Hello,

Our polar research group wants to build a 27 cm cube microsatellite for its own sea ice experiments, with a stand to show it on until launch. We need one this year.

It rides in an open-frame dispenser. The guides take four corner runners, 9 mm wide and 207 mm long, 270 x 270 mm over their outer faces, with the outermost edge of each rounded to R1. The door presses on two 9 x 9 mm pads, 284 mm above the runners' feet, at (-104, -125.5) and (125.5, 104) from the centre. Between the guides, nothing may stand more than 20 mm outside the runners; above them there is room. The limit is 12 kg, launch vibration is 0.04 g²/Hz, propellant is banned, and everything stays electrically dead until separation.

From 600 km it must photograph ice in visible and near-infrared light, in scenes at least 450 km wide at 450 m a pixel or finer. Our two 16 mm laser modules look the same way. It must turn 90 degrees within 30 s and know its pointing to 0.1 degree. A magnetic sensor must work at least 150 mm from the body in orbit, and one failed command must not lose it. Radio is UHF near 400 MHz, and commands must get through in any attitude.

We need 12.6 W of rated solar output, averaged over all attitudes in sunlight, and a 7.2 V battery to suit our bench equipment. It must give 25 W for 30 minutes in darkness from 30% of its charge, and still charge when the walls are at -20 °C. Our ground leads end in a D-sub 25 plug and a 5.5 x 2.1 mm charge plug.

The glass case is 400 x 400 mm inside and 600 mm high. A 30 N push at the top of the body must not tip the exhibit.

Parts and outside work should stay under €120,000. Our instrument workshop does the machining: one machinist, no budget for moulds or dies. Students assemble it.

## Design

**What launch and orbit ask**

The dispenser fixes the outside. The cube's size then decides how much sunlight it catches, and its mass how hard it is to turn. For small units I assume a resonance at 500 Hz with an amplification of 10. The vibration then gives √(π/2 × 500 × 10 × 0.04) = 18 g rms, or 53 g at three sigma. I use 53 g throughout.

A 10.1 kg cube of 265 mm has an inertia of 10.1 × 0.265² / 6 = 0.12 kg m². Turning it 90 degrees in 30 s takes 0.8 mN m and, at mid-turn, 13 mN m s of stored momentum.

**A frame that opens on four sides**

A shell milled from one block would start as 50 kg of aluminium and leave students working through a hole. Honeycomb panels are light, but they need bonded inserts and an outside supplier. I choose flat pieces of 6061 plate, milled in the workshop without tooling. This is the main choice made for cost.

Left solid, the four walls, two end plates, deck and bulkhead would weigh more than 7 kg. Everything else comes to about 6 kg, so the 12 kg limit would be broken. The walls are therefore 5 mm deep with a 1.5 mm skin between ribs. Each full pocket, about 42 x 47 mm, removes 19 g.

Four milled rails carry the runners and still need hard anodising for sliding. Two dowels and a screw fix each to the bottom plate, and the dowel holes are reamed in both together. Two dowelled posts on the top plate meet the door.

The deck stands on four 73 mm pillars, with the battery and star trackers below it and the wheels and electronics above. About 3 kg on the deck at 53 g is 1,560 N, or 390 N for each M4 deck screw: 44 MPa.

**Enough sunlight without wings**

Unfolding wings would add mechanisms that can jam. Fixed cells of 2.4 V and 0.44 A give 1.06 W each. Over all attitudes, a flat face averages a quarter of its full output. Ten cells on each side wall give 42.2 / 4 = 10.6 W, which is too little. Four more on each end bring the total to 50.7 / 4 = 12.7 W.

**A battery that stays warm**

Two lithium cells in series give 7.2 V. The dark half hour takes 12.5 Wh. With two such pairs in parallel that is 33% of the charge; with three pairs, 56 Wh, it is 22%. So there are six 18650 cells.

They must not charge below freezing. The box stands on 2 mm glass-epoxy washers, with more under the screw heads, and keeps a bright conversion coat. I estimate a leak of 0.04 W/K. Holding 5 °C against walls at -20 °C then takes 1 W of the 2 W heater.

**Turning without propellant**

Magnetic rods alone give about 1.5 A m² × 45 µT = 0.07 mN m. A 90 degree turn would take over 100 s, and no torque is available about the field line. Three reaction wheels do the turning and the rods only unload them.

Each wheel gives 2 mN m without gearing. Its stainless flywheel and magnet ring have 3.5e-5 kg m², which at 8,400 rpm stores 30 mN m s. A turn takes about 20 s. The workshop turns and balances the wheels itself, around bought frameless motors and 4 x 9 mm bearings.

The lower bearing is bonded in and locates the rotor. The upper one slides, so a wave washer keeps 12 N on the pair as temperatures change.

**Eyes for the ice and the stars**

All four sensors are alike, 6.66 mm wide with 1,280 pixels. From 600 km, a 12 mm lens sees only 333 km, and a 6 mm lens gives 520 m a pixel. An 8 mm lens sees 499 km at 390 m. Stock CS-mount lenses avoid custom optics.

Both cameras and the laser bench hang under the top plate and look out of the rear. Sun sensors alone can't hold 0.1 degree, so two star trackers look out of the front and right. Their 16 mm lenses make one pixel 0.019 degree.

The sun must never reach both trackers at once. Midway between them it stands 45 degrees from each, and a flush baffle with a 55 mm mouth would let it in up to about 60 degrees off axis. Each baffle therefore stands 5 mm out of its wall and has a 30 mm mouth, 27 mm ahead of the 15 mm front glass. Sun more than arctan((15 + 7.5) / 27) = 40 degrees off axis misses the glass. The sensor's corners, 15 degrees off axis, need 7.5 + 27 × tan 15° = 14.7 mm of the mouth's 15 mm radius.

**Getting the magnetic sensor away**

On a side wall, no fixed mount satisfies both 20 mm at launch and 150 mm in orbit. A mast on the top would stand among the antennas, whose spring-steel whips can be magnetic. A hinged 7075 boom folds up the front wall, where its sensor case reaches 14.2 mm beyond the runners. Open, the near end of the sensor is 166 mm from the wall.

A motor would be used once, so a torsion spring opens the boom: 0.7 mm wire, 9.5 turns, about 39 mN m stowed and 14 mN m against the stop.

In flight a 0.5 mm polyethylene line holds the tip. It runs through two heater coils, and either can melt it. A 5 N/mm spring squeezed by 8 mm keeps 40 N in the line. The boom weighs about 0.087 kg, centred 150 mm from the hinge, so launch pulls 0.087 × 53 × 9.81 × 150 / 229 = 30 N on it. A cone in a cup takes side loads. On the ground a red hand screw holds the boom.

**Dead until released**

The plungers of two switches stand 2 mm below the runners' feet, and the dispenser presses them flush. Each switch opens its own transistor in the battery line, and an arming plug works a third. Any one keeps the bus dead.

Light on the cells would still wake the charger inside the open dispenser. The power board therefore has a transistor in each of the six solar leads, and all six stay open until both plungers are out.

**Antennas, leads and ground plugs**

A quarter wave at 400 MHz is 187 mm. The downlink whip ends 181 mm above the top plate. Four corner whips feed one combiner, so that no single attitude should blind the receiver. At full length they would span 450 mm, too wide for the glass case. The display set is shorter, spans 336 mm, and unscrews at TNC jacks. For flight, four more antennas like the downlink one take its place. The workshop makes them with the rest, and they wait in the box; they aren't drawn.

Seven boards share one outline and stack on spacers. Leads run along the walls and through notches in the deck, with keyed plugs sized by pin-out. Each motor lead is a flat ribbon, 3.25 mm clear of its flywheel. The D-sub socket and charge jack sit in one plate at the top of the front wall.

**Building and opening it**

Wheels, optics, battery and boom are built on the bench. Trackers, battery, pillars and rails go on the bottom plate. The loaded deck follows, then the top plate with cameras and lasers. Leads are plugged into the stack while the sides are open. The left wall closes last, with 100 mm of slack in its leads.

The release cartridge goes in from outside. After a test firing, four screws free it and the boom's pad, and no wall comes off.

**The stand**

Four clear acrylic posts sit in a 270 mm acrylic base, and one M6 screw ties the body down. With the feet 120 mm from the centre, tipping takes 12.2 × 9.81 × 120 / 350 = 41 N.

**Check against the brief**

- One this year: not shown. No piece that we make needs a mould or die, but the machinist's hours, the students' assembly time and the delivery times must first be added up.
- Runners and door pads: met, at the sizes given.
- 20 mm outside the runners: met as drawn, 14.2 mm. The arming link that goes in for flight isn't drawn and must be measured.
- 12 kg: met, 10.1 kg estimated.
- Vibration: to be tested.
- No propellant: met.
- Dead until separation: met for the bus and all it feeds, by three series switches, and for the charger, by the transistors in the solar leads. Missed for the solar cells, which are live whenever light falls on them, and for the battery's own protection, which is always live. The lit cells and the protection have no cheap cure: does the launch provider accept them live?
- Scene and pixel: met, 499 km and 390 m.
- Both light bands, and lasers looking the same way: met, with filters for 430 to 690 and 750 to 1,000 nm, all facing rearward.
- 90 degrees in 30 s: met, about 20 s, or 25 s if all the mass lay in the outer faces.
- Pointing to 0.1 degree: to be tested. Only sun within 40 degrees of a tracker's axis can reach its lens, so it never reaches both; whether the other tracker then holds 0.1 degree alone is to be tested. While the cameras look straight down, the Earth's edge lies only arccos(6,371 / 6,971) = 24 degrees from the right tracker's axis, so that test must include light from a sunlit Earth, and from the open boom, whose tip is about 18 degrees off the front tracker's axis. If the Earth blinds the right tracker, it must be tilted away; if the boom blinds the front one, the boom and sensor case must be matt black.
- Sensor at 150 mm: met, 166 mm.
- Second release attempt: met by two coils. Melting the line in a vacuum, and opening in the cold with a lead across the hinge, are to be tested.
- Commands in any attitude: missed with the display whips. With the flight set, the pattern and link budget must be worked out, then tested.
- 12.6 W: met at rated output, 12.7 W, with no margin for shadows or ageing.
- 7.2 V: met, by two cells in series.
- 25 W in darkness: not shown. It takes 22% of the charge at 7.2 V, but nearly empty cells give less voltage and cold ones less charge. A discharge from 30% at 5 °C must settle it.
- Charging at -20 °C: to be tested, since the heat leak is an estimate.
- Ground plugs: met, D-sub 25 socket and 5.5 x 2.1 mm jack.
- Glass case: met, 336 mm wide and 531 mm high.
- 30 N push: met, 41 N.
- €120,000: not costed; quotes for parts and outside work are needed before ordering. Plate construction, home-built wheels, stock lenses and the spring-driven boom serve it.

One limit remains: the transmitter and lasers can't run together, because of the 5 V supply.

design.py (build123d, millimetres) builds the pieces and their assembly, and ends with product, the parts list, where each made piece names the folder of its shop programs. Its other words: bodies: what moves as one, the first standing still; joins: how the copies of a body hold; joints: a tree, each at 0 in the pose drawn; after: joints that move first; holds_by: the pair that keeps a setting, or hand, or load; stops: copies that meet at the end of a range; springs: their two ends; cables: drawn only; order: each copy with the way it comes from, and how far; show: about six seconds of the product at work; comes_out: pulls right out; beside: lies by the product; yearly: how many are made in a year; spec: the ratings, loads, sizes and flows of such a product; drives: what moves each axis; tolerances: datums, sizes and fits that matter, by piece. Part 1 of 4:

FILE: design.py
"""A 27 cm cube microsatellite for watching sea ice, on its display stand."""
import math

from build123d import *


# ---------------------------------------------------------------- sizes
PITCH = {2: 0.4, 2.5: 0.45, 3: 0.5, 4: 0.7, 6: 1.0}  # ISO metric coarse
CLEAR = {2: 2.4, 2.5: 2.9, 3: 3.4, 4: 4.5, 6: 6.6}  # ISO 273 medium
SINK = {2: (4.4, 2.0), 3: (6.5, 3.2), 4: (8.0, 4.2)}  # counterbores: diameter, depth
LEAD_IN = 0.3
WIRE_HOLE, BUSH, BUSH_RIM = 4.2, (4.5, 2.8), (1.1, 0.5)  # a bush's outside and bore; how much wider its rim is, and how thick
DOWEL, POST_DOWEL, DOWEL_TIGHT, DOWEL_SLIP, DOWEL_ROOM = (2.5, 10), (2.5, 8), -0.02, 0.02, 1.5  # ISO 2338: half pressed into one piece, half a slip fit in the other
DOWEL_SLOT = 1
CORNERS = [(1, 1), (-1, 1), (-1, -1), (1, -1)]

# Stand
FOOT_D, FOOT_H, FOOT_AT = 20, 5, 120
BASE, BASE_T, BASE_EDGE = 270, 20, 1
POST_D, POST_AT, POST_SUNK, POST_PLAY = 40, 105, 2, 0.1
TIE_AT, TIE_D, TIE_WALL, TIE_FOOT_D, TIE_FOOT_T = (-22, -40), 10, 1.5, 58, 3
TIE_WASHER, TIE_SUNK = (18, 6.4, 1.6), 7  # ISO 7093
CARD_W, CARD_H, CARD_FOOT, CARD_T, CARD_R, CARD_LEAN, CARD_AT = 98, 37, 24, 1, 1.5, 73, (-8, -149.5)
BASE_TOP = FOOT_H + BASE_T

# Body
BODY, BOTTOM = 265, 85
SKIN, TOP, MIDDLE = BODY / 2, BOTTOM + BODY, BOTTOM + BODY / 2
PANEL_T, LAND, PANEL_SKIN = 5, 2.5, 1.5  # ribbed inside
PLATE_T, PLATE_SKIN, PLATE_RIM, PLATE_CORNER = 7, 2, 11, 10
CORE = SKIN - LAND
FLOOR, CEILING = BOTTOM + PLATE_T, TOP - PLATE_T
RIB, POCKET_R, POCKET_MIN, PAD = 2, 4, 13, 4.5
PLAY, SEAM, SEAM_R, CUTTER_R = 0.2, 0.5, 1.6, 3.2
RAIL_OUT, RAIL_W, RAIL_FOOT, RAIL_TOP = 135, 9, 80, 287
RAIL_R, RAIL_LEAD = 1, 1  # edge radius and end chamfer of the runners, as the CubeSat Design Specification asks
RAIL_IN, RAIL_SCREW, RAIL_DOWEL, BLOCK_SCREW = 116, 121, (118.5, 127.5), (118.5, 125)
RAIL_EDGE = RAIL_OUT - RAIL_W
EDGE_SCREW, ROW_PITCH, FIRST_ROW, STAGGER = 122, 58.5, 112.5, 6
TOP_SCREWS, BOTTOM_SCREWS = [68.7 * (k - 1.5) for k in range(4)], [73.5 * k for k in (-1, 0, 1)]
RIM_SCREW = SKIN - PLATE_T / 2
PAD_T, PAD_SINK = 3, 9.2  # ISO 10642 M4 countersink
PAD_CONE, PAD_CONE_H, PAD_CONE_PLAY = (26, 21), 1.5, 0.4  # each foot pad centres itself in its post
LUG, LUG_H, LUG_AT, LUG_FOOT, LUG_FOOT_T, LUG_SCREW = 9, 14, (104, 125.5), 11, 3, 11
LUG_DOWEL = 6.5

# Corner blocks and antennas; sizes along the diagonal are radii from the body's axis
BLOCK_W, BLOCK_OUT, BLOCK_Z, BLOCK_BROW, LEAN = 28, 190, 311, 17, 48
BLOCK_IN = SKIN - BLOCK_W / math.sqrt(2)
LEDGE_IN, LEDGE_W, LEDGE_SCREW, BLOCK_FLOOR = 144, 12, 106, 32
JACK_UP = 9.3  # up the slope
TNC_FLANGE, TNC_T, TNC_HOLES, TNC_D, TNC_PITCH, TNC_H = 17.5, 2, 12.7, 11.1, 0.907, 12  # TNC flange jack, 7/16-28 UNEF
TNC_NOSE, TNC_NOSE_Z, TNC_BORE, TNC_PIN, TNC_PIN_Z = 9.6, 10.2, 10.2, 1.35, 4.2  # TNC nose and centre pin, without the slotted spring sleeve
TNC_WELL, TNC_WELL_Z, TNC_SOCKET, TNC_SOCKET_Z, TNC_SHOULDER = 8.2, 3.6, 4.7, 8.6, 2.1  # IEC 61169-17: reference plane 8.4 and socket 3.4 below the nose
NECK_D, NECK_Z, HEX_AF, HEX_Z, SLEEVE_D, SLEEVE_Z, COLLAR_Z = 15, 5, 19, 14, 17, 22, 36
COLLAR_D, COLLAR_RIM, COLLAR_TIP, FERRULE_D, FERRULE_Z, FERRULE_H = 18, 41, 11, 8, 45, 9
STEM_D, STEM_PITCH, STEM_CORE, STEM_Z, STEM_RELIEF = 8, 1.25, 6.8, 17.5, (6.2, 2.5)  # the collar's M8 stem
CONTACT_D, CONTACT_Z, WHIP_Z, WHIP_PRESS = 5, 12.5, 13.5, 0.05
WHIP_D, REAR_END, FRONT_END, WHIP_END = 3.5, 49, 70, 181
TNC_THREAD_END, STEM_TAPPED = TNC_H - 1.4, STEM_Z - 1

# Faces, as u to the right and v up from the middle of each: front, right, rear, left
FIELD_AT = [(-4, 6), (4, 16), (4, -26), (4, 16)]  # the rear field lies under the payload's ports and the left repeats the right
SUN_AT = [(-98, -109.8), (98, -99.8), (0, -96), (98, -99.8)]
PORT_D, PORT_U, PORT_Z, PORT_LAND = 60, (-6, 8), 121, 33
PATCH, PATCH_H, PATCH_AT, PATCH_HOLES = 40, 8, (4, -80), (32, 32)  # navigation antenna on the left

# Solar fields
FILM_W, FILM_H, FILM_T, FILM_GAP, FILM_GAP_TOP, FILM_TAB = 216, 199, 0.25, 70.6, -20, (10, 48, -5)
CELL_W, CELL_H, CELL_T, CELL_CROP, CELL_PITCH, CELL_GAP, STRIP = 68.96, 39.55, 0.25, 11, 71.5, 1, 20
STRING = 2 * CELL_H + CELL_GAP
STRINGS = [(-1, 1), (0, 1), (1, 1), (-1, -1), (1, -1)]  # column; above or below the strip
SOLAR_W, SOLAR_H, SOLAR_T, SOLAR_GAP, SOLAR_GAP_TOP, CELL_MARGIN = 213, 175.4, 0.8, 73, -16.7, 0.5
BUS_W, BUS_H, BUS_T = 40, 4, 0.4
TAB_W, TAB_T, TAB_PITCH, END_TAB_PITCH, TAB_LAP = 7, 0.03, 21.7, 15, 1.5
TAB_FOOT, TAB_LOOP = 1.5, (0.5, 0.35)  # the foot under a cell; width and height of the relief loop
BED, THIN_BED = 0.15, 0.05  # the silicone under the cells; the solder or adhesive under bars and tape
TAPE_SLOTS, TAPE_SLOT_H = [(-64, 72), (0, 34), (64, 72)], 7  # middle, length
DIODE, DOT_D, DOT_AT = (26, 4.5, 0.8), 4.5, 65
FIELD_HOLE, FIELD_PADS = -108.5, [(-96, 1.8), (-96, -1.8), (-92.5, 0)]  # plus, minus and thermistor
END_FILM, END_FIELD_Y, END_HOLE = (146, 92), {"top": -68, "bottom": 40}, 54.5

# Sun sensors
SUN_W, SUN_H, SUN_T, SUN_HOLES, SUN_MASK, SUN_MASK_T, SUN_PINHOLE, SUN_WINDOW = 34, 32, 8, (28, 26), 25, 0.5, 3, 5
SUN_ROOM, SUN_DEPTH, SUN_EYE, SUN_EYE_PLAY, SUN_WALL, SUN_STANDOFF, SUN_BACK = 20, 4.5, 8, 0.02, 0.5, 1.5, 1

# Connector plate, in the front's u and v
WINDOW, CONNECTOR_SCREWS, CONNECTOR_V = (-38, 57, 107.5, 124.5), (-42, 61), 116.5
CONNECTOR_PLATE, CONNECTOR_T = (-46, 65, 104.5, 125.3), 7
DSUB_AT, DSUB_SCREWS, DSUB_SHELL, DSUB_FLANGE = (11.3, 114), 47.04, (38.4, 8.3), (53, 12.5)  # D-sub 25, IEC 60807-3
DSUB_CUTOUT, DSUB_WALL, DSUB_HOLE = (42.5, 11.4), 1.5, 3.1  # rear mounting: the plug's shell passes, and the flanges meet at 6.3
CHARGE_AT, ARMING_AT, ARMING, ARMING_PROUD = (-28.5, 117), (49.4, 114.7), (13.6, 6.5), 3.5
CHARGE_D, CHARGE_PITCH, CHARGE_NUT = 8, 1, (13, 4)  # the jack's M8 x 1 bush; its ISO 4035 nut, across flats and high
CHARGE_LAND, CHARGE_POCKET = 3, 19  # the tapped wall between the jack's flange and its nut; room for the nut's socket
ARMING_FLANGE, ARMING_EARS, ARMING_BACK = (16.6, 18, 2.5), [(0, -6.5), (0, 6.5)], 6

# Boom: x across, y along it from the hinge, z out of the front
HINGE_AT, AXIS_Z, PIN_D, PIN_PLAY, PIN_SLIP, BOOM_SWING = (91, -117), 3.5, 3, 0.05, 0.02, 90
PIN_HEAD, PIN_GROOVE, PIN_FLOAT, PIN_END, CLIP = (5, 1), (2.3, 0.65), 0.2, 1, (6, 1.9, 0.6)  # DIN 6799 2.3: outside, gap and thickness
KNUCKLE_R, LEAF_W, LEAF_L, LEAF_SLOT, LEAF_SCREW = 2.7, 18.6, 12.5, (9.4, 9), (7, 6.5)
HINGE_W, HINGE_DROP, HINGE_T, HINGE_SCREW, EAR, EAR_H, STOP_W, STOP_H = 26, 11, 3, (9, -6), 3.2, 6.4, 8, 12
EAR_RELIEF = 1  # the chamfer that the boom's root swings past
BOOM_W, BOOM_T, BOOM_ROOT, BOOM_TIP, BOOM_SLOT, BOOM_SLOT_Y = 24, 3, 3.5, 244.5, (11, 5), 149
BOOM_BACK = AXIS_Z + KNUCKLE_R
BOOM_FRONT = BOOM_BACK + BOOM_T
SPRING_WIRE, SPRING_TURNS, SPRING_PITCH, SPRING_LEG, SPRING_FREE = 0.7, 9.5, 0.8, 8, 140
SPRING_R = KNUCKLE_R - SPRING_WIRE / 2
SPRING_SPLAY = math.degrees(math.asin((AXIS_Z - KNUCKLE_R) / SPRING_LEG))  # brings the fixed leg down onto the panel
MAG_Y, MAG_L, MAG_H, MAG_SCREWS, MAG_SCREW_Y, MAG_PLUG = 160, 66, 7.5, (14, 47), 196.5, (11, 8)
MAG_ROOM = (8.4, 52, 4.5)
TIP_PAD_Y, TIP_PAD_L, TIP_SCREW = 224.5, 18, (8.5, 228.5)
KNOB_Y, KNOB_D, KNOB_H, KNOB_NECK, KNOB_THREAD = 237.5, 12, 6, (2.3, 1.5), 4.5
BOOM_WIRE_AT = (70, -114)

# Hold-down: a cartridge that is strung and tensioned on the bench, and goes in from outside, under the boom's tip
LINE_Y, LINE_D, LINE_HOLE, LINE_EYE = 229, 0.5, 2.2, 1.2  # the Dyneema line runs straight from the tip pad to the slider
LINE_STOP, STOP_SLOT, KNOT_POCKET = (2, 8), (2.2, 2.7), (4, 4.4)  # the pins that its ends are wound and knotted on; width and depth of their room in the pad
CUP_D, CONE_D, CONE_NECK, CONE_H = 7, 5.9, 0.5, 1.2  # 90 degree cone on the tip pad, and its cup in the seat
SEAT_Y, SEAT_T, SEAT_SCREW, SEAT_KEY = 222.5, 2, (8.8, 235), 4.2  # the seat's flange; its screws are reached through the pad
CARTRIDGE_W, CARTRIDGE_Y, CARTRIDGE_L, CARTRIDGE_PILOT, SHELF_Y = 12, (224.5, 240.5), 52, 6, 237.3
SLIDER, SLIDER_AT, SLIDER_FORK, SLIDER_PIN = (8, 6, 15), 24, (4, 10), 2.5
BAY, BAY_R, BAY_FLOOR = (12, 45), 2.1, LINE_Y - SLIDER[1] / 2 - PLAY  # from and to, behind the skin
TENSION_WIRE, TENSION_D, TENSION_COILS, TENSION_FREE, TENSION_L = 1, 6, 14, 27, 19  # 5 N/mm, squeezed 8: 40 N in the line
TENSION_WASHER = (7, 3.2, 0.5)  # ISO 7089
RELEASE, RELEASE_AT, RELEASE_SCREWS = (CARTRIDGE_W, 53), 33, [(0, 24), (0, -15.5)]  # the board on the shelf; its y runs out of the front
BURN_AT, BURN_D, BURN_L, BURN_PINS, BURN_H = (13.5, 18), 1.6, 3.5, 5, SHELF_Y - LINE_Y
LOCK_GRIP = BOOM_FRONT - SEAT_T

# Optics: z along the line of sight, from the housing's front
AXIS_H, HOUSING, HOUSING_L, HOUSING_FEET, HOUSING_FOOT_T, HOUSING_HOLES = PORT_Z - FLOOR, 44, 22, 66, 5, (57, 12)
BARREL_THREAD, BARREL_PITCH, BARREL_SCREWED, BARREL_D, BARREL_BORE, BARREL_L = 36, 1.5, 9.5, 40, 31, 45
BARREL_RELIEF, BARREL_TAPPED = (33.8, 2), 11
C_MOUNT, C_PITCH, BACK_FOCUS = 25.4, 0.794, 12.53  # CS mount: 1 inch x 32, and from flange to sensor
LENS_SEAT, LENS_WALL, SENSOR_BORE = 13.5, 4.5, 28
LENS_D, LENS_FRONT, STOP_Z, STOP_T, STOP_D = 29, 26, 27, 1.5, 22
BAFFLE_NOSE, BAFFLE_OUT = 34, 5  # the outside of its nose, and how far that stands out of the wall
BAFFLE_STEPS = [(24, 34), (26, 40), (28, 44), (30, BARREL_L + BAFFLE_OUT)]  # diameter, and where it ends
FILTER_D, FILTER_T, HOOD_MOUTH = 30, 2, 36
SENSOR, SENSOR_T, SENSOR_HOLES = 34, 8, (28, 28)
# Cameras and lasers hang under the top plate and look out of the rear, so the front tracker looks at the zenith while they look at the Earth
CAMERA_X, LASER_X, LASER_PITCH, LASER_D, LASER_L = (-67, 0), 66, 26, 16, 70
BENCH, BENCH_HOLES, BENCH_BACK, LASER_NOSE = (60, 28, 48), (52, 32), 15, 14  # the bench's front lies so far behind the skin
CAMERA_Z, LASER_Z = CEILING - AXIS_H, CEILING - BENCH[1] / 2

# Inner structure
DECK, DECK_T, DECK_Z, DECK_SKIN, DECK_CORNER, DECK_NOTCH = 244, 6, 165, 2, 16, (44, 12)
DECK_TOP = DECK_Z + DECK_T
PILLAR_AF, PILLAR_THREAD, PILOT_D, PILOT_H, PILOT_PLAY = 12, 12, 8, 2, 0.05
BULKHEAD_W, BULKHEAD_T, BULKHEAD_Y, BULKHEAD_SCREWS = 216, 6, 47, (-96, -30, 30, 96)
BULKHEAD_DOWEL = 84
BULKHEAD_WINDOWS, BULKHEAD_WINDOW = [(-65, 262), (5, 262), (-65, 200), (5, 200)], (40, 24)

# Reaction wheels: z along the shaft, from the foot
WHEEL, WHEEL_BASE, WHEEL_POST, WHEEL_POST_TOP, WHEEL_ROOM, WHEEL_HOLES = 50, 2.5, 9, 22.5, 48, (41, 41)
WHEEL_VENT_D, WHEEL_VENT_R = 12, 15.5
BEARING_IN, BEARING_OUT, BEARING_W, BEARING_RELIEF, BEARING_Z = 4, 9, 4, 7, (12, 21.5)  # 684
STATOR_IN, STATOR_OUT, STATOR_Z, STATOR_H, STATOR_SHOULDER, BOND = 12, 26, 8.5, 6, 15, 0.05
MAGNET_IN, MAGNET_OUT, MAGNET_Z, MAGNET_H = 27, 34, 8, 7
FLY_D, FLY_Z, WEB_Z, WEB_T, FLY_STEP, HUB_D, HUB_H = 46, 7.5, 17, 2, 30, 10, 2
SHAFT_D, SHAFT_COLLAR, SHAFT_PRESS, JOURNAL_PRESS, CLOSE_BOND = 5, 5.6, 0.02, 0.006, 0.02  # the journals are 4 k5
BEARING_SEAT, TRIM_D, TRIM_DEPTH, TRIM_R = BEARING_OUT + CLOSE_BOND, 2.2, 1, 20
SLIDING_SEAT = BEARING_OUT + 0.01  # greased with PFPE; the ring still slides in it at -40 C
COVER_T, SPIGOT_H, SPIGOT_PLAY, COVER_BOSS, COVER_BOSS_TOP, PRELOAD_GAP = 2.5, 1, 0.01, 13, 27.5, 0.7
REGISTER, REGISTER_H = 48.5, 1.5
DRIVER, DRIVER_Z, DRIVER_HOLES, DRIVER_BOSS = 40, 29, (31, 31), 5
WHEEL_RPM, WHEEL_TORQUE = 8400, 0.002
BRACKET, BRACKET_H, BRACKET_WALL, BRACKET_FLOOR, BRACKET_R, BRACKET_WHEEL = 64, 62, 4, 7, 9, 36
BRACKET_AT, BRACKET_HOLES = (72, -35), [(8, 36), (36, 8), (58, 36), (36, 58)]
BRACKET_DOWELS = [(6, 46), (46, 6)]

# Magnetic torquers
ROD_D, ROD_L, COIL_D, COIL_L = 8, 150, 12, 120
CLAMP_W, CLAMP_H, CLAMP_T, CLAMP_AXIS, CLAMP_SLIT, CLAMP_SCREWS, CLAMP_SPAN = 26, 15, 8, 7.5, 2.6, 18, 134
TORQUER_X_AT, TORQUER_Y_AT, TORQUER_Z_AT = (0, 92), (-78, -10), (75, 255)

# Battery: six 18650 cells, 2S3P, lying along y
CELL_D, CELL_L, PACK_PITCH, PACK_Y, LINK_T, LINK_W = 18.4, 65, 21, -2.5, 0.3, 8
HOLDER, HOLDER_HOLE, HOLDER_AT, GUARD, CUSHION = (128, 23.6, 4), 17.8, 24, (110, 16, 5), (110, 10, 3)
SENSE_AT, SENSE_HOLE = (0, LINK_W / 2), 3  # the lead from the pack's middle to its protection
BOX_ROOM, BOX_WALL, BOX_END, BOX_FLANGE, BOX_FLANGE_T = (128.4, 75, 23.2), 2, 6.8, 9, 3
BOX_R, BOX_LEAD, PUSH_D, PUSH_AT = 5.5, 1, 16, 1.5 * PACK_PITCH  # a lead-in for the cushions; finger holes that also vent the box
BOX_AT, BOX_HOLES, LID_HOLES, LID_T, HEATER = (-38, 50), (152, 60), (135.2, 60), 2, (100, 36, 0.3)
BOX_WASHER = (7, 3.2, 2)  # glass-epoxy, each side of the flange: on these, and left bright, the box loses 0.04 W/K to the cold walls
BOX_H, PACK_Z = BOX_WALL + BOX_ROOM[2], BOX_WALL + BOX_ROOM[2] / 2
LID_WIRES, LID_WIRE_HOLE, LID_BUSH = [(17, PACK_Y + CELL_L / 2 + LINK_T + GUARD[2] / 2), (0, PACK_Y)], 5.5, (5.8, 4)

# Bought boxes: body, flange length, flange thickness, hole pattern, place
GYRO = ((44, 40, 24), 60, 3, (52, 30), (-50, 88))
NAVIGATION = ((66, 44, 16), 82, 3, (74, 34), (52, 86))
PHASING = ((50, 50, 14), 66, 3, (58, 40), (50, -20))

# Separation switches: only the plungers stand below the rails' feet, and the dispenser's pusher presses them 2 of their 2.5
SWITCH, SWITCH_AT, SWITCH_HOLES, SWITCH_WIRE, PLUNGER_D, PLUNGER_TRAVEL = (12, 28, 4.5), (126, 74), (-2, 10), 107, 4, 2.5  # holes and travel

# Board stack
BOARD, BOARD_T, BOARD_HOLES, SPACER_H, SPACER_AF, STACK_AT = (100, 90), 1.6, (90, 80), 15, 5.5, (-52, -40)
STACK = ["Power board", "Attitude board", "Computer board", "Camera board", "Laser board", "Radio board", "Transmitter board"]
BUS, BUS_X, PLUG_L, SOCKET_BACK = (5.1, 25.9), 44, 2.5, 0.8
SERIES = {"JST GH": (1.25, 4.5, 4.1, 4.3, 1), "Molex CLIK-Mate 2.0": (2, 6.1, 7, 6.6, 3)}  # latching plugs: pitch, width past the pins, depth, height, A a pin
GH, CLIK = SERIES
SIDE_FIELDS = ["front field", "right field", "rear field", "left field"]
SOCKET_TYPES = {  # series and ways: a plug fits only sockets that have its pin-out
    "Inhibit socket": (GH, 2), "Torquer socket": (GH, 3), "Harness socket": (GH, 4), "Heater socket": (GH, 5), "Release socket": (GH, 6),
    "Laser socket": (GH, 7), "Charge socket": (CLIK, 2), "Field socket": (CLIK, 4), "Battery socket": (CLIK, 6),
    "Wheel socket": (GH, 4), "Motor socket": (GH, 8)}
SOCKETS = {  # what plugs in: its socket, the edge (0 front, 2 rear, 3 left) and the place along it; the rear edge takes only the deck's own units, the cameras and the lasers
    "Power board": {"rear field": ("Field", 0, -32.5), "top field": ("Charge", 0, -20.5), "bottom field": ("Charge", 0, -10.5), "switch 1": ("Inhibit", 0, -2),
                    "switch 2": ("Inhibit", 0, 6), "heater": ("Heater", 0, 16), "battery": ("Battery", 0, 31),
                    "left field": ("Field", 3, -29), "right field": ("Field", 3, -15), "release": ("Release", 3, -1.5), "arming plug": ("Inhibit", 3, 8.5),
                    "charge jack": ("Charge", 3, 17.5), "front field": ("Field", 3, 29)},
    "Attitude board": {"wheel x": ("Harness", 0, 30), "wheel y": ("Harness", 2, -30), "wheel z": ("Harness", 0, 15), "gyro": ("Harness", 2, 0),
                       "torquer x": ("Torquer", 2, 15), "torquer y": ("Torquer", 2, 30), "torquer z": ("Torquer", 2, -15), "magnetometer": ("Harness", 3, 24)},
    "Computer board": {"tracker 1": ("Harness", 0, 15), "tracker 2": ("Harness", 0, 30), "sun 3": ("Harness", 0, -15), "navigation": ("Harness", 2, -15),
                       "sun 4": ("Harness", 3, -27), "sun 2": ("Harness", 3, -9), "test": ("Harness", 3, 9), "sun 1": ("Harness", 3, 27)},
    "Camera board": {"camera 1": ("Harness", 2, 15), "camera 2": ("Harness", 2, -15)},
    "Laser board": {"laser 1": ("Laser", 2, 0), "laser 2": ("Laser", 2, -28)},
}
COAX_AT, RELEASE_SOCKET, COAX_PLUG = (3, 0), (0, 0), 3.6  # MMCX plugs pass the wire holes


# ---------------------------------------------------------------- features
def pattern(size, centre=(0, 0)):
    """The four corners of a rectangular hole pattern."""
    return [(centre[0] + sx * size[0] / 2, centre[1] + sy * size[1] / 2) for sx, sy in CORNERS]


def pair(point):
    return [(-point[0], point[1]), point]


def swapped(point):
    """A point and its mirror image in the diagonal."""
    return [point, point[::-1]]


def turned_by(point, degrees):
    v = Vector(*point).rotate(Axis.Z, degrees)
    return round(v.X, 6), round(v.Y, 6)


def holes(face, points, d, depth):
    """Plain holes that enter at a face."""
    with Locations(face), Locations(*points):
        Cylinder(d / 2, depth, align=(Align.CENTER, Align.CENTER, Align.MAX), mode=Mode.SUBTRACT)


def blind_threads(face, points, d, depth):
    """Blind tapped holes; the tap drill goes three pitches deeper."""
    holes(face, points, d, depth)
    holes(face, points, d - PITCH[d], depth + 3 * PITCH[d])


def counterbores(face, points, d, depth):
    holes(face, points, CLEAR[d], depth)
    holes(face, points, *SINK[d])


def seats(face, points, d, depth):
    """Bored or reamed seats with a lead-in."""
    holes(face, points, d, depth)
    with Locations(face), Locations(*points):
        Cone(d / 2, d / 2 + LEAD_IN, LEAD_IN, align=(Align.CENTER, Align.CENTER, Align.MAX), mode=Mode.SUBTRACT)


def dowel_holes(face, points, depth=None, fit=DOWEL_SLIP, pin=DOWEL):
    """Reamed; blind unless a depth is given."""
    seats(face, points, pin[0] + fit, depth or pin[1] / 2 + DOWEL_ROOM)


def slot(face, ends, width, depth, taper=0):
    """A slot between the centres of its round ends."""
    a, b = (Vector(*end) for end in ends)
    with BuildSketch(face) as plan:
        SlotCenterPoint((a + b) / 2, b, width)
    extrude(plan.sketch, amount=-depth, taper=taper, mode=Mode.SUBTRACT)


def dowel_slots(pins):
    """The slot for the second pin of each pair points at the first."""
    slots = []
    for first, second in zip(pins[::2], pins[1::2]):
        half = (Vector(*second) - Vector(*first)).normalized() * DOWEL_SLOT / 2
        slots.append([(second[0] + s * half.X, second[1] + s * half.Y) for s in (-1, 1)])
    return slots


def dowel_seats(face, pins, depth):
    """For pairs of pins: a reamed hole locates the first and a slot clocks the second, so their pitch need not agree."""
    dowel_holes(face, pins[::2], depth)
    for ends in dowel_slots(pins):
        slot(face, ends, DOWEL[0] + DOWEL_SLIP, depth)
        slot(face, ends, DOWEL[0] + DOWEL_SLIP + 2 * LEAD_IN, LEAD_IN, taper=45)


def block(w, h, z0, z1, at=(0, 0), r=0, mode=Mode.ADD):
    with BuildSketch(Plane.XY.offset(z0)) as plan:
        with Locations(at):
            RectangleRounded(w, h, r) if r else Rectangle(w, h)
    extrude(plan.sketch, amount=z1 - z0, mode=mode)


def between(u0, u1, v0, v1, z0, z1, r=0, mode=Mode.ADD):
    block(u1 - u0, v1 - v0, z0, z1, ((u0 + u1) / 2, (v0 + v1) / 2), r, mode)


def disc(d, z0, z1, at=(0, 0), mode=Mode.ADD):
    with Locations((*at, z0)):
        Cylinder(d / 2, z1 - z0, align=(Align.CENTER, Align.CENTER, Align.MIN), mode=mode)


def hexagon(af, z0, z1, mode=Mode.ADD):
    with BuildSketch(Plane.XY.offset(z0)) as plan:
        RegularPolygon(af / 2, 6, major_radius=False)
    extrude(plan.sketch, amount=z1 - z0, mode=mode)


def lathe(*profile):
    """Revolves a half section, given as (diameter, z), about Z."""
    with BuildSketch(Plane.XZ) as half:
        Polygon(*[(d / 2, z) for d, z in profile], align=None)
    revolve(half.sketch, Axis.Z)


def around(points, half=PAD):
    """Square pads of full thickness round holes."""
    return [(u - half, u + half, v - half, v + half) for u, v in points]


def pockets(field, columns, rows, pads, z0, z1):
    """A grid of pockets between ribs; a pocket that meets a pad is cut back to its largest free side."""
    du, dv = (field[1] - field[0] + RIB) / columns, (field[3] - field[2] + RIB) / rows
    with BuildSketch(Plane.XY.offset(z0)) as plan:
        for i in range(columns):
            for j in range(rows):
                u0, v0 = field[0] + i * du, field[2] + j * dv
                u1, v1 = u0 + du - RIB, v0 + dv - RIB
                for a0, a1, b0, b1 in pads:
                    if a0 < u1 and a1 > u0 and b0 < v1 and b1 > v0:
                        sides = [(u0, a0, v0, v1), (a1, u1, v0, v1), (u0, u1, v0, b0), (u0, u1, b1, v1)]
                        u0, u1, v0, v1 = max(sides, key=lambda s: max(s[1] - s[0], 0) * max(s[3] - s[2], 0))
                u0, u1, v0, v1 = (round(2 * s) / 2 for s in (u0, u1, v0, v1))
                if min(u1 - u0, v1 - v0) >= POCKET_MIN:
                    with Locations(((u0 + u1) / 2, (v0 + v1) / 2)):
                        RectangleRounded(u1 - u0, v1 - v0, POCKET_R)
    extrude(plan.sketch, amount=z1 - z0, mode=Mode.SUBTRACT)


def up(z):
    return Plane.XY.offset(z)


def down(z):
    """A face that looks down, with x and y as in the piece once y is mirrored by under()."""
    return Plane((0, 0, z), x_dir=(1, 0, 0), z_dir=(0, 0, -1))


def under(points):
    return [(x, -y) for x, y in points]


def side(k, distance, z=0):
    """The front (0), right (1), rear (2) or left (3) face of a square piece."""
    return Plane(Rot(0, 0, 90 * k) * Pos(0, -distance, z) * Rot(90, 0, 0))


def screw_rows(k):
    return [FIRST_ROW + STAGGER * (k % 2) + ROW_PITCH * n for n in range(4)]


def panel_screws(k):
    return ([(s * EDGE_SCREW, z - MIDDLE) for z in screw_rows(k) for s in (-1, 1)]
            + [(u, RIM_SCREW) for u in TOP_SCREWS] + [(u, -RIM_SCREW) for u in BOTTOM_SCREWS])


def on_hinge(points):
    return [(HINGE_AT[0] + x, HINGE_AT[1] + y) for x, y in points]


def clamp_holes(at, along_x):
    return pattern((CLAMP_SPAN, CLAMP_SCREWS) if along_x else (CLAMP_SCREWS, CLAMP_SPAN), at)


TRACKER_Y = BARREL_L + HOUSING_L / 2 - SKIN
TRACKER_HOLES = [turned_by(p, 90 * k) for k in (0, 1) for p in pattern(HOUSING_HOLES, (PORT_U[k], TRACKER_Y))]
HOUSING_DOWELS = pair((HOUSING_HOLES[0] / 2, 0))
TRACKER_DOWELS = [turned_by((PORT_U[k] + x, TRACKER_Y), 90 * k) for k in (0, 1) for x, _ in HOUSING_DOWELS]
RAIL_DOWELS, BLOCK_SCREWS = ([turned_by(p, 90 * k) for k in range(4) for p in swapped(at)] for at in (RAIL_DOWEL, BLOCK_SCREW))
SWITCH_SCREWS = [(SWITCH_AT[0] + SWITCH_HOLES[0], s * SWITCH_AT[1] + t * SWITCH_HOLES[1]) for s in (-1, 1) for t in (-1, 1)]
SWITCH_WIRES = [(SWITCH_WIRE, s * SWITCH_AT[1]) for s in (-1, 1)]
PILLARS, RAIL_ENDS, LEDGES = (pattern((2 * a, 2 * a)) for a in (POST_AT, RAIL_SCREW, LEDGE_SCREW))
BULKHEAD_HOLES = [(x, BULKHEAD_Y - BULKHEAD_T / 2) for x in BULKHEAD_SCREWS]
LUG_HOLES, LUG_DOWELS = ([(-LUG_AT[0], along - LUG_AT[1]), (LUG_AT[1] - along, LUG_AT[0])] for along in (LUG_SCREW, LUG_DOWEL))
CAMERA_PORTS = [(-x, CAMERA_Z - MIDDLE) for x in CAMERA_X]
LASER_PORTS = [(s * LASER_PITCH / 2 - LASER_X, LASER_Z - MIDDLE) for s in (1, -1)]
CAMERA_HOLES = [p for x in CAMERA_X for p in pattern(HOUSING_HOLES, (x, -TRACKER_Y))]
BENCH_Y = SKIN - BENCH_BACK - BENCH[2] / 2
BENCH_SCREWS = pattern(BENCH_HOLES, (LASER_X, BENCH_Y))
BRACKET_SCREWS = [(BRACKET_AT[0] - x, BRACKET_AT[1] - y) for x, y in BRACKET_HOLES]
BENCH_DOWELS = pair((BENCH_HOLES[0] / 2, 0))
PAYLOAD_DOWELS = [(at + x, -TRACKER_Y) for at in CAMERA_X for x, _ in HOUSING_DOWELS] + [(LASER_X + x, BENCH_Y) for x, _ in BENCH_DOWELS]
DECK_DOWELS = pair((BULKHEAD_DOWEL, BULKHEAD_Y - BULKHEAD_T / 2)) + [(BRACKET_AT[0] - x, BRACKET_AT[1] - y) for x, y in BRACKET_DOWELS]
STOP_ENDS = pair((LINE_STOP[1] / 2 + PLAY, LINE_Y))
BLOCK_H = TOP - BLOCK_Z
SLOPE = Plane(Pos(BLOCK_OUT, 0, BLOCK_BROW) * Rot(0, LEAN, 0) * Pos(-JACK_UP, 0, 0))


# ---------------------------------------------------------------- structure
def side_panel(k):
    """A wall, milled from plate: the skin at z = 0, ribs behind, and a thin land that lies on the frame."""
    rib_u, rib_v, notch_u, notch_v = RAIL_IN - PLAY, SKIN - PLATE_T - PLAY, BLOCK_IN - SEAM, BLOCK_Z - MIDDLE - SEAM
    wires = [SUN_AT[k], (FIELD_AT[k][0] + FIELD_HOLE, FIELD_AT[k][1])]
    small_threads, reliefs, (cartridge,) = pattern(SUN_HOLES, SUN_AT[k]), [], on_hinge([(0, sum(CARTRIDGE_Y) / 2)])
    pads = around([SUN_AT[k]], SUN_W / 2 + 1) + around(wires[1:])
    if k < 2:
        port = (PORT_U[k], PORT_Z - MIDDLE)
        reliefs.append((port[0] - PORT_LAND, port[0] + PORT_LAND, -SKIN, port[1] + PORT_LAND))
    if k == 0:
        reliefs.append((CONNECTOR_PLATE[0] - 3, CONNECTOR_PLATE[1] + 3, CONNECTOR_PLATE[2] - 3, SKIN))
        small_threads += on_hinge(pair(SEAT_SCREW))
        pads += around([HINGE_AT], HINGE_W / 2 + 2) + around([cartridge], BOOM_W / 2 + 2)
    if k == 2:
        pads += around(CAMERA_PORTS, BARREL_D / 2 + 3) + around(LASER_PORTS, LASER_D / 2 + 3)
    if k == 3:
        small_threads += pattern(PATCH_HOLES, PATCH_AT)
        wires.append(PATCH_AT)
        pads += around([PATCH_AT], PATCH / 2)
    pads += [(u0 - RIB, u1 + RIB, v0 - RIB, v1 + RIB) for u0, u1, v0, v1 in reliefs]
    with BuildPart() as panel:
        block(2 * (RAIL_EDGE - PLAY), BODY, -LAND, 0)
        block(2 * rib_u, 2 * rib_v, -PANEL_T, -LAND)
        for relief in reliefs:
            between(*relief, -PANEL_T, -LAND, CUTTER_R, Mode.SUBTRACT)
        pockets((3 - notch_u, notch_u - 3, 3 - rib_v, rib_v - 3), 5, 5, pads, -PANEL_T, -PANEL_SKIN)
        for u0 in (notch_u, -notch_u - SKIN):
            between(u0, u0 + SKIN, notch_v, BODY, -PANEL_T, 0, SEAM_R, Mode.SUBTRACT)
        holes(up(0), panel_screws(k), CLEAR[3], PANEL_T)
        holes(up(0), small_threads, 2, PANEL_T)
        holes(up(0), wires, WIRE_HOLE, PANEL_T)
        if k < 2:
            holes(up(0), [port], PORT_D, PANEL_T)
        if k == 0:
            between(*WINDOW, -PANEL_T, 0, SEAM_R, Mode.SUBTRACT)
            holes(up(0), [(u, CONNECTOR_V) for u in CONNECTOR_SCREWS], CLEAR[3], PANEL_T)
            holes(up(0), on_hinge(pair(HINGE_SCREW)), 2.5, PANEL_T)
            block(CARTRIDGE_W + 2 * PLAY, CARTRIDGE_Y[1] - CARTRIDGE_Y[0] + 2 * PLAY, -PANEL_T, 0, cartridge, SEAM_R, Mode.SUBTRACT)
        if k == 2:
            holes(up(0), CAMERA_PORTS, BARREL_D + 1, PANEL_T)
            holes(up(0), LASER_PORTS, LASER_D + 1, PANEL_T)
    return panel.part


def make_front_panel():
    return side_panel(0)


def make_right_panel():
    return side_panel(1)


def make_rear_panel():
    return side_panel(2)


def make_left_panel():
    return side_panel(3)


def rim_threads(places):
    for k in range(4):
        blind_threads(side(k, CORE, PLATE_T / 2), [(u, 0) for u in places], 3, 6.5)


def make_bottom_plate():
    inner = CORE - PLATE_RIM
    threads = TRACKER_HOLES + pattern(BOX_HOLES, BOX_AT)
    wires = SWITCH_WIRES + [BOOM_WIRE_AT, (0, END_FIELD_Y["bottom"] - END_HOLE)]
    with BuildPart() as plate:
        block(2 * CORE, 2 * CORE, 0, PLATE_T)
        chamfer(plate.edges().filter_by(Axis.Z), PLATE_CORNER)
        pads = around(PILLARS, 14) + around([TIE_AT], 9) + around(threads + wires + TRACKER_DOWELS)
        pockets((-inner, inner, -inner, inner), 6, 6, pads, PLATE_SKIN, PLATE_T)
        holes(up(PLATE_T), threads, 3, PLATE_T)
        holes(up(PLATE_T), SWITCH_SCREWS, 2, PLATE_T)
        holes(up(PLATE_T), [TIE_AT], 6, PLATE_T)
        holes(up(PLATE_T), PILLARS, CLEAR[4], PLATE_T)
        seats(up(PLATE_T), PILLARS, PILOT_D, PILOT_H + SEAM)
        dowel_holes(up(PLATE_T), RAIL_DOWELS, PLATE_T, DOWEL_TIGHT)
        dowel_seats(up(PLATE_T), TRACKER_DOWELS, PLATE_T)
        holes(up(PLATE_T), wires, WIRE_HOLE, PLATE_T)
        counterbores(down(0), RAIL_ENDS, 4, PLATE_T)
        rim_threads(BOTTOM_SCREWS)
    return plate.part


def make_top_plate():
    inner, notch = CORE - PLATE_RIM, BLOCK_IN - SEAM
    threads = LUG_HOLES + CAMERA_HOLES + pattern(PHASING[3], PHASING[4])
    wires = [(0, 0), (0, END_FIELD_Y["top"] + END_HOLE)]
    with BuildPart() as plate:
        block(2 * CORE, 2 * CORE, 0, PLATE_T)
        for sx, sy in CORNERS:
            block(CORE, CORE, 0, PLATE_T, (sx * (notch + CORE / 2), sy * (notch + CORE / 2)), POCKET_R + SEAM, Mode.SUBTRACT)
        pads = (around(LEDGES, 13) + around([(0, 0)], 11) + around([(LASER_X, BENCH_Y)], BENCH[0] / 2 + 2) + around(BULKHEAD_HOLES, 6)
                + around(threads + PAYLOAD_DOWELS + wires[1:]))
        pockets((-inner, inner, -inner, inner), 6, 6, pads, 0, PLATE_T - PLATE_SKIN)
        top = up(PLATE_T)
        holes(top, threads, 3, PLATE_T)
        holes(top, pattern((TNC_HOLES, TNC_HOLES)), 2.5, PLATE_T)
        holes(top, wires, WIRE_HOLE, PLATE_T)
        counterbores(top, LEDGES + BULKHEAD_HOLES + BENCH_SCREWS, 3, PLATE_T)
        dowel_seats(down(0), under(PAYLOAD_DOWELS), PLATE_T)
        dowel_holes(down(0), under(LUG_DOWELS), PLATE_T, DOWEL_TIGHT, POST_DOWEL)
        rim_threads(TOP_SCREWS)
    return plate.part


def rail(staggered):
    """The corner at +x, +y: a post that the panels screw to, and the runner that slides in the dispenser."""
    with BuildPart() as post:
        between(RAIL_EDGE, RAIL_OUT, RAIL_EDGE, RAIL_OUT, RAIL_FOOT, RAIL_TOP)
        chamfer([e for e in post.edges().filter_by(Axis.Z, reverse=True) if max(e.center().X, e.center().Y) > RAIL_OUT - PLAY], RAIL_LEAD)
        with BuildSketch(up(RAIL_FOOT)) as section:
            with Locations((RAIL_EDGE, RAIL_EDGE)):
                Rectangle(RAIL_W, RAIL_W, align=(Align.MIN, Align.MIN))
            fillet(section.vertices().group_by(Axis.X)[-1].sort_by(Axis.Y)[-1], RAIL_R)
        extrude(amount=RAIL_TOP - RAIL_FOOT, mode=Mode.INTERSECT)
        between(RAIL_IN, CORE, RAIL_IN, CORE, FLOOR, BLOCK_Z)
        between(RAIL_EDGE, SKIN, RAIL_EDGE, SKIN, FLOOR, BLOCK_Z)
        blind_threads(side(1, CORE), [(EDGE_SCREW, z) for z in screw_rows(staggered)], 3, 6.5)
        blind_threads(side(2, CORE), [(-EDGE_SCREW, z) for z in screw_rows(not staggered)], 3, 6.5)
        blind_threads(down(FLOOR), under(RAIL_ENDS[:1]), 4, 10.5)
        dowel_holes(down(FLOOR), under(swapped(RAIL_DOWEL)))
        blind_threads(up(BLOCK_Z), swapped(BLOCK_SCREW), 3, 9)
    return post.part


def make_rail():
    return rail(True)


def make_mirrored_rail():
    return rail(False)


def make_antenna_block():
    """x runs out along the body's diagonal; the underside is z = 0."""
    tip, half = BLOCK_IN * math.sqrt(2), BLOCK_W / 2
    with BuildPart() as corner:
        with BuildSketch() as head:
            Polygon((tip, 0), (tip + half, -half), (BLOCK_OUT, -half), (BLOCK_OUT, half), (tip + half, half), align=None)
            fillet(head.vertices().sort_by(Axis.X)[0], POCKET_R)
        extrude(amount=BLOCK_H)
        with BuildSketch() as ledge:
            flank = [(LEDGE_IN, LEDGE_W / 2), (tip + LEDGE_W / 2, LEDGE_W / 2), (tip + half, half)]
            Polygon(*under(flank), *flank[::-1], align=None)
            fillet(ledge.vertices().group_by(Axis.X)[1], 6.5)
        extrude(amount=BLOCK_H - PLATE_T)
        split(bisect_by=SLOPE, keep=Keep.BOTTOM)
        screws = [turned_by(p, -45) for p in swapped(BLOCK_SCREW)]  # one each side of the coax
        holes(up(BLOCK_H), screws, CLEAR[3], BLOCK_H)
        holes(up(BLOCK_H), screws, SINK[3][0], BLOCK_H - BLOCK_FLOOR)
        blind_threads(up(BLOCK_H - PLATE_T), [(LEDGE_SCREW * math.sqrt(2), 0)], 3, 7.5)
        blind_threads(SLOPE, pattern((TNC_HOLES, TNC_HOLES)), 2.5, 4.7)
        holes(SLOPE, [(0, 0)], WIRE_HOLE, 42)
    return corner.part


def make_top_post():
    """A hard point for the dispenser's door."""
    with BuildPart() as post:
        block(LUG, LUG, 0, LUG_H)
        between(-LUG / 2, LUG / 2, LUG / 2, LUG / 2 + LUG_FOOT, 0, LUG_FOOT_T)
        holes(up(LUG_FOOT_T), [(0, LUG_SCREW)], CLEAR[3], LUG_FOOT_T)
        dowel_holes(down(0), under([(0, LUG_DOWEL)]), LUG_FOOT_T, pin=POST_DOWEL)
    return post.part


def make_foot_pad():
    with BuildPart() as pad:
        lathe((CLEAR[4], PAD_T), (CLEAR[4], (PAD_SINK - CLEAR[4]) / 2 - PAD_CONE_H), (PAD_SINK, -PAD_CONE_H), (PAD_CONE[1], -PAD_CONE_H), (PAD_CONE[0], 0),
              (POST_D - 1, 0), (POST_D, 0.5), (POST_D, PAD_T))
    return pad.part


def make_pillar():
    """Hexagon bar, with a pilot at each end; z = 0 is the lower shoulder."""
    height, pilot, corners, c = DECK_Z - FLOOR, PILOT_D - PILOT_PLAY, PILLAR_AF / math.cos(math.radians(30)), LEAD_IN
    end = [(0, -PILOT_H), (pilot - 2 * c, -PILOT_H), (pilot, c - PILOT_H), (pilot, 0), (PILLAR_AF - 0.5, 0), (corners + 0.2, 0.7)]
    with BuildPart() as pillar:
        lathe(*end, *[(d, height - z) for d, z in end[::-1]])
        hexagon(PILLAR_AF, -PILOT_H, height + PILOT_H, Mode.INTERSECT)
        blind_threads(up(height + PILOT_H), [(0, 0)], 4, PILLAR_THREAD)
        blind_threads(down(-PILOT_H), [(0, 0)], 4, PILLAR_THREAD)
    return pillar.part


def make_deck():
    inner = DECK / 2 - 4
    threads = (pattern(BOARD_HOLES, STACK_AT) + pattern(GYRO[3], GYRO[4]) + pattern(NAVIGATION[3], NAVIGATION[4])
               + clamp_holes(TORQUER_X_AT, True) + clamp_holes(TORQUER_Y_AT, False))
    notches = [turned_by((0, DECK / 2), 90 * k) for k in range(4)]
    with BuildPart() as deck:
        block(DECK, DECK, 0, DECK_T)
        chamfer(deck.edges().filter_by(Axis.Z), DECK_CORNER)
        pads = around(PILLARS, 13) + around(threads + BULKHEAD_HOLES + BRACKET_SCREWS + DECK_DOWELS)
        for k, (x, y) in enumerate(notches):
            w, h = (2 * DECK_NOTCH[1], DECK_NOTCH[0]) if k % 2 else (DECK_NOTCH[0], 2 * DECK_NOTCH[1])
            block(w, h, 0, DECK_T, (x, y), POCKET_R, Mode.SUBTRACT)
            pads.append((x - w / 2 - 3, x + w / 2 + 3, y - h / 2 - 3, y + h / 2 + 3))
        pockets((-inner, inner, -inner, inner), 6, 6, pads, DECK_SKIN, DECK_T)
        holes(up(DECK_T), threads, 3, DECK_T)
        holes(up(DECK_T), BULKHEAD_HOLES + BRACKET_SCREWS, CLEAR[3], DECK_T)
        holes(up(DECK_T), PILLARS, CLEAR[4], DECK_T)
        seats(down(0), PILLARS, PILOT_D, PILOT_H + SEAM)
        dowel_seats(up(DECK_T), DECK_DOWELS, DECK_T)
    return deck.part

def make_bulkhead():
    """Props the top plate on the deck, beside the payload; y is the height above the floor, z = 0 its rear face."""
    half, threads = BULKHEAD_W / 2, clamp_holes(TORQUER_Z_AT, False)
    with BuildPart() as wall:
        between(-half, half, DECK_TOP, CEILING, 0, BULKHEAD_T)
        pads = around(threads)
        for x, y in BULKHEAD_WINDOWS:
            w, h = BULKHEAD_WINDOW
            block(w, h, 0, BULKHEAD_T, (x, y), POCKET_R, Mode.SUBTRACT)
            pads.append((x - w / 2 - 3, x + w / 2 + 3, y - h / 2 - 3, y + h / 2 + 3))
        pockets((4 - half, half - 4, DECK_TOP + PLATE_RIM, CEILING - PLATE_RIM), 6, 4, pads, DECK_SKIN, BULKHEAD_T)
        holes(up(BULKHEAD_T), threads, 3, BULKHEAD_T)
        dowel_holes(side(0, -DECK_TOP, BULKHEAD_T / 2), pair((BULKHEAD_DOWEL, 0)), fit=DOWEL_TIGHT)
        blind_threads(side(0, -DECK_TOP, BULKHEAD_T / 2), [(x, 0) for x in BULKHEAD_SCREWS], 3, 7.5)
        blind_threads(side(2, CEILING, BULKHEAD_T / 2), [(-x, 0) for x in BULKHEAD_SCREWS], 3, 7.5)
    return wall.part


def make_connector_plate():
    """The charge jack's nut clamps it from a pocket behind. The land between them is tapped, so jack and nut can't spin in the hole."""
    with BuildPart() as plate:
        between(*CONNECTOR_PLATE, -CONNECTOR_T, 0, 1)
        holes(up(0), [(u, CONNECTOR_V) for u in CONNECTOR_SCREWS], 3, CONNECTOR_T)
        holes(up(0), [CHARGE_AT], CHARGE_D, CONNECTOR_T)
        between(CHARGE_AT[0] - CHARGE_POCKET / 2, CHARGE_AT[0] + CHARGE_POCKET / 2, CHARGE_AT[1] - CHARGE_POCKET / 2, SKIN,
                -CONNECTOR_T, -CHARGE_LAND, CUTTER_R, Mode.SUBTRACT)
        holes(up(0), [(DSUB_AT[0] + s * DSUB_SCREWS / 2, DSUB_AT[1]) for s in (-1, 1)], DSUB_HOLE, CONNECTOR_T)
        block(*DSUB_CUTOUT, -CONNECTOR_T, 0, DSUB_AT, SEAM_R, Mode.SUBTRACT)
        block(DSUB_FLANGE[0] + 1, DSUB_FLANGE[1] + 1, -CONNECTOR_T, -DSUB_WALL, DSUB_AT, SEAM_R, Mode.SUBTRACT)
        blind_threads(down(-CONNECTOR_T), under([(ARMING_AT[0] + u, ARMING_AT[1] + v) for u, v in ARMING_EARS]), 2, 4.2)
        block(ARMING[0] + PLAY, ARMING[1] + PLAY, -CONNECTOR_T, 0, ARMING_AT, SEAM_R, Mode.SUBTRACT)
    return plate.part


# ---------------------------------------------------------------- solar fields and sun sensors
def make_field_film():
    with BuildPart() as film:
        block(FILM_W, FILM_H, 0, FILM_T)
        block(FILM_TAB[0], FILM_TAB[1], 0, FILM_T, (-(FILM_W + FILM_TAB[0]) / 2, FILM_TAB[2]))
        between(-FILM_GAP / 2, FILM_GAP / 2, -FILM_H, FILM_GAP_TOP, 0, FILM_T, mode=Mode.SUBTRACT)
        holes(up(FILM_T), [(FIELD_HOLE, 0)], WIRE_HOLE, FILM_T)
        holes(up(FILM_T), [(-EDGE_SCREW - FIELD_AT[0][0], screw_rows(0)[2] - MIDDLE - FIELD_AT[0][1])], 6.5, FILM_T)
    return film.part


def make_end_film():
    with BuildPart() as film:
        block(*END_FILM, 0, FILM_T, r=1)
    return film.part


def make_strip_tape():
    """Covers the tracks between the two rows; each string's tabs reach their pads through notches."""
    with BuildPart() as tape:
        block(SOLAR_W, STRIP - 0.4, 0, FILM_T)
        for u, length in TAPE_SLOTS:
            block(length, TAPE_SLOT_H, 0, FILM_T, (u, 0), 0.5, Mode.SUBTRACT)
        for column, way in STRINGS:
            for k in (-1, 0, 1):
                block(TAB_W + 2 * PLAY, 2 * (CELL_GAP + TAB_FOOT / 2), 0, FILM_T, (column * CELL_PITCH + k * TAB_PITCH, way * STRIP / 2), mode=Mode.SUBTRACT)
    return tape.part


def make_solar_board():
    """It reaches past every cell, and has a tongue under each bus bar."""
    end, half = STRIP / 2 + STRING + CELL_MARGIN, CELL_W / 2 - CELL_CROP + CELL_MARGIN
    with BuildPart() as board:
        with BuildSketch() as plan:
            Rectangle(SOLAR_W, SOLAR_H)
            for column, way in STRINGS:
                with Locations((column * CELL_PITCH, way * (STRIP / 2 + STRING))):
                    Rectangle(BUS_W, 2 * (BUS_H + CELL_GAP))
                with Locations(Pos(column * CELL_PITCH, way * (end - CELL_CROP / 2)) * Rot(0, 0, 90 - 90 * way)):
                    Trapezoid(2 * (half + CELL_CROP), CELL_CROP, 45)
            with Locations((0, SOLAR_GAP_TOP)):
                Rectangle(SOLAR_GAP, SOLAR_H, align=(Align.CENTER, Align.MAX), mode=Mode.SUBTRACT)
            fillet(plan.vertices(), 1)
        extrude(amount=SOLAR_T)
    return board.part


def make_solar_cell():
    with BuildPart() as cell:
        between(-CELL_W / 2, CELL_W / 2, 0, CELL_H, 0, CELL_T)
        chamfer(cell.edges().filter_by(Axis.Z).group_by(Axis.Y)[-1], CELL_CROP)
    return cell.part


def comb(pitch, back):
    """Three tabs of foil across a gap at y = 0: from a foot on one side, whose top is at `back`, through a relief loop, onto the front of a cell or bar."""
    edge, top, (width, rise) = CELL_GAP / 2, BED + CELL_T, TAB_LOOP
    crown = top + rise - width / 2
    with BuildPart() as tabs:
        with BuildSketch(Plane.YZ):
            for inset, mode in ((0, Mode.ADD), (TAB_T, Mode.SUBTRACT)):
                with Locations((0, crown)):
                    Circle(width / 2 - inset, mode=mode)
            with Locations((0, crown)):
                Rectangle(CELL_GAP, CELL_GAP, align=(Align.CENTER, Align.MAX), mode=Mode.SUBTRACT)
            for way, z, reach in ((-1, back - TAB_T, TAB_FOOT), (1, top, TAB_LAP)):
                outer, inner, end = way * width / 2, way * (width / 2 - TAB_T), way * (edge + reach)
                Polygon(*[(inner, crown), (inner, z), (end, z), (end, z + TAB_T), (outer, z + TAB_T), (outer, crown)][::way], align=None)
        extrude(amount=pitch + TAB_W / 2, both=True)
        for way in (-1, 1):
            between(way * pitch / 2 - (pitch - TAB_W) / 2, way * pitch / 2 + (pitch - TAB_W) / 2, -edge - TAB_FOOT / 2, edge + TAB_LAP, 0, top + rise, mode=Mode.SUBTRACT)
    return tabs.part


def make_interconnect():
    """Its foot is soldered to a cell's back, and floats in the bed."""
    return comb(TAB_PITCH, BED)


def make_end_tab():
    """Narrow enough for a bus bar."""
    return comb(END_TAB_PITCH, BED)


def make_minus_tab():
    """Its foot reaches down to the board's pads."""
    return comb(TAB_PITCH, THIN_BED)


def make_end_minus_tab():
    """Its foot lies under a bus bar."""
    return comb(END_TAB_PITCH, THIN_BED)


def make_slab(w, h, t):
    with BuildPart() as slab:
        block(w, h, 0, t)
    return slab.part


def make_ring(outer, inner, z0, z1):
    with BuildPart() as ring:
        disc(outer, z0, z1)
        if inner:
            disc(inner, z0, z1, mode=Mode.SUBTRACT)
    return ring.part


def make_bush(wall, size=BUSH):
    """A soft grommet, squeezed in a cable's hole; z = 0 is the wall's outside, and its rim lies inside."""
    (d, bore), (wider, thick) = size, BUSH_RIM
    with BuildPart() as bush:
        lathe((bore, 0), (d, 0), (d, -wall), (d + wider, -wall), (d + wider, -wall - thick), (bore, -wall - thick))
    return bush.part


def make_sun_sensor_case():
    """The pinhole and the bore that centres the detector are cut in one set-up."""
    with BuildPart() as case:
        block(SUN_W, SUN_H, 0, SUN_T, r=1.5)
        block(SUN_ROOM, SUN_ROOM, 0, SUN_DEPTH, r=CUTTER_R, mode=Mode.SUBTRACT)
        seats(down(SUN_DEPTH), [(0, 0)], SUN_EYE, SUN_T - SUN_WALL - SUN_DEPTH)
        holes(up(SUN_T), [(0, 0)], SUN_PINHOLE, SUN_T)
        holes(up(SUN_T), pattern(SUN_HOLES), CLEAR[2], SUN_T)
    return case.part


def make_sun_sensor_mask():
    with BuildPart() as mask:
        with BuildSketch():
            RegularPolygon(SUN_MASK / 2, 8, major_radius=False, rotation=22.5)
            Circle(SUN_WINDOW / 2, mode=Mode.SUBTRACT)
        extrude(amount=SUN_MASK_T)
    return mask.part


def make_sun_detector():
    """Its face lies a stand-off behind the middle of the pinhole: the spot moves 0.026 a degree, out to 45 degrees."""
    with BuildPart() as detector:
        block(SUN_ROOM - 0.4, SUN_ROOM - 0.4, SUN_BACK, SUN_DEPTH, r=CUTTER_R)
        disc(SUN_EYE - SUN_EYE_PLAY, SUN_DEPTH, SUN_T - SUN_WALL / 2 - SUN_STANDOFF)
    return detector.part


# ---------------------------------------------------------------- antennas
def make_antenna_jack():
    with BuildPart() as jack:
        block(TNC_FLANGE, TNC_FLANGE, 0, TNC_T, r=1.5)
        disc(TNC_D, TNC_T, TNC_NOSE_Z)
        disc(TNC_NOSE, TNC_NOSE_Z, TNC_H)
        disc(TNC_WELL, TNC_WELL_Z, TNC_H, mode=Mode.SUBTRACT)
        disc(TNC_SOCKET, TNC_WELL_Z, TNC_SOCKET_Z)
        disc(TNC_PIN, TNC_WELL_Z, TNC_H, mode=Mode.SUBTRACT)
        disc(WIRE_HOLE - PLAY, -4, 0)
        holes(up(TNC_T), pattern((TNC_HOLES, TNC_HOLES)), CLEAR[2.5], TNC_T)
    return jack.part


def make_antenna_body():
    """It screws onto the jack until its inner shoulder seats on the jack's nose."""
    corners = HEX_AF / math.cos(math.radians(30))
    with BuildPart() as body:
        lathe((TNC_D, NECK_Z), (NECK_D - 1, NECK_Z), (NECK_D, NECK_Z + 0.5), (NECK_D, HEX_Z), (HEX_AF, HEX_Z), (corners, HEX_Z + 0.85),
              (corners, SLEEVE_Z - 0.85), (HEX_AF, SLEEVE_Z), (SLEEVE_D, SLEEVE_Z), (SLEEVE_D, COLLAR_Z), (STEM_D + 2 * LEAD_IN, COLLAR_Z),
              (STEM_D, COLLAR_Z - LEAD_IN), (STEM_D, STEM_TAPPED), (STEM_CORE, STEM_TAPPED), (STEM_CORE, TNC_H), (TNC_BORE, TNC_H),
              (TNC_BORE, TNC_THREAD_END), (TNC_D, TNC_THREAD_END))
        hexagon(HEX_AF, NECK_Z, COLLAR_Z, Mode.INTERSECT)
    return body.part


def make_antenna_collar():
    """Insulates the whip, which is pressed in and kept by its contact below and, unless it is cut off there, its ferrule above."""
    bore, neck, relief = WHIP_D - WHIP_PRESS, STEM_RELIEF[0], COLLAR_Z - STEM_RELIEF[1]
    with BuildPart() as collar:
        lathe((bore, STEM_Z), (STEM_D - 1.6, STEM_Z), (STEM_D, STEM_Z + 0.8), (STEM_D, relief), (neck, relief), (neck, COLLAR_Z), (COLLAR_D, COLLAR_Z),
              (COLLAR_D, COLLAR_RIM), (COLLAR_TIP, FERRULE_Z), (bore, FERRULE_Z))
    return collar.part


def make_antenna_contact():
    with BuildPart() as contact:
        lathe((0, TNC_PIN_Z), (TNC_PIN / 2, TNC_PIN_Z), (TNC_PIN, TNC_PIN_Z + 1), (TNC_PIN, TNC_SOCKET_Z + PLAY), (TNC_SHOULDER, TNC_SOCKET_Z + PLAY),
              (TNC_SHOULDER, CONTACT_Z), (CONTACT_D, CONTACT_Z), (CONTACT_D, STEM_Z), (WHIP_D, STEM_Z), (WHIP_D, WHIP_Z), (0, WHIP_Z))
    return contact.part


def make_antenna_ferrule():
    end, bore = FERRULE_Z + FERRULE_H, WHIP_D + 0.1
    with BuildPart() as ferrule:
        lathe((bore, FERRULE_Z), (FERRULE_D, FERRULE_Z), (FERRULE_D, end - 1), (FERRULE_D - 2, end), (bore, end))
    return ferrule.part


def whip(end):
    with BuildPart() as rod:
        lathe((0, WHIP_Z), (WHIP_D - 1, WHIP_Z), (WHIP_D, WHIP_Z + 0.5), (WHIP_D, end - 0.5), (WHIP_D - 1, end), (0, end))
    return rod.part


def make_rear_whip():
    return whip(REAR_END)


def make_corner_whip():
    return whip(FRONT_END)


def make_middle_whip():
    return whip(WHIP_END)
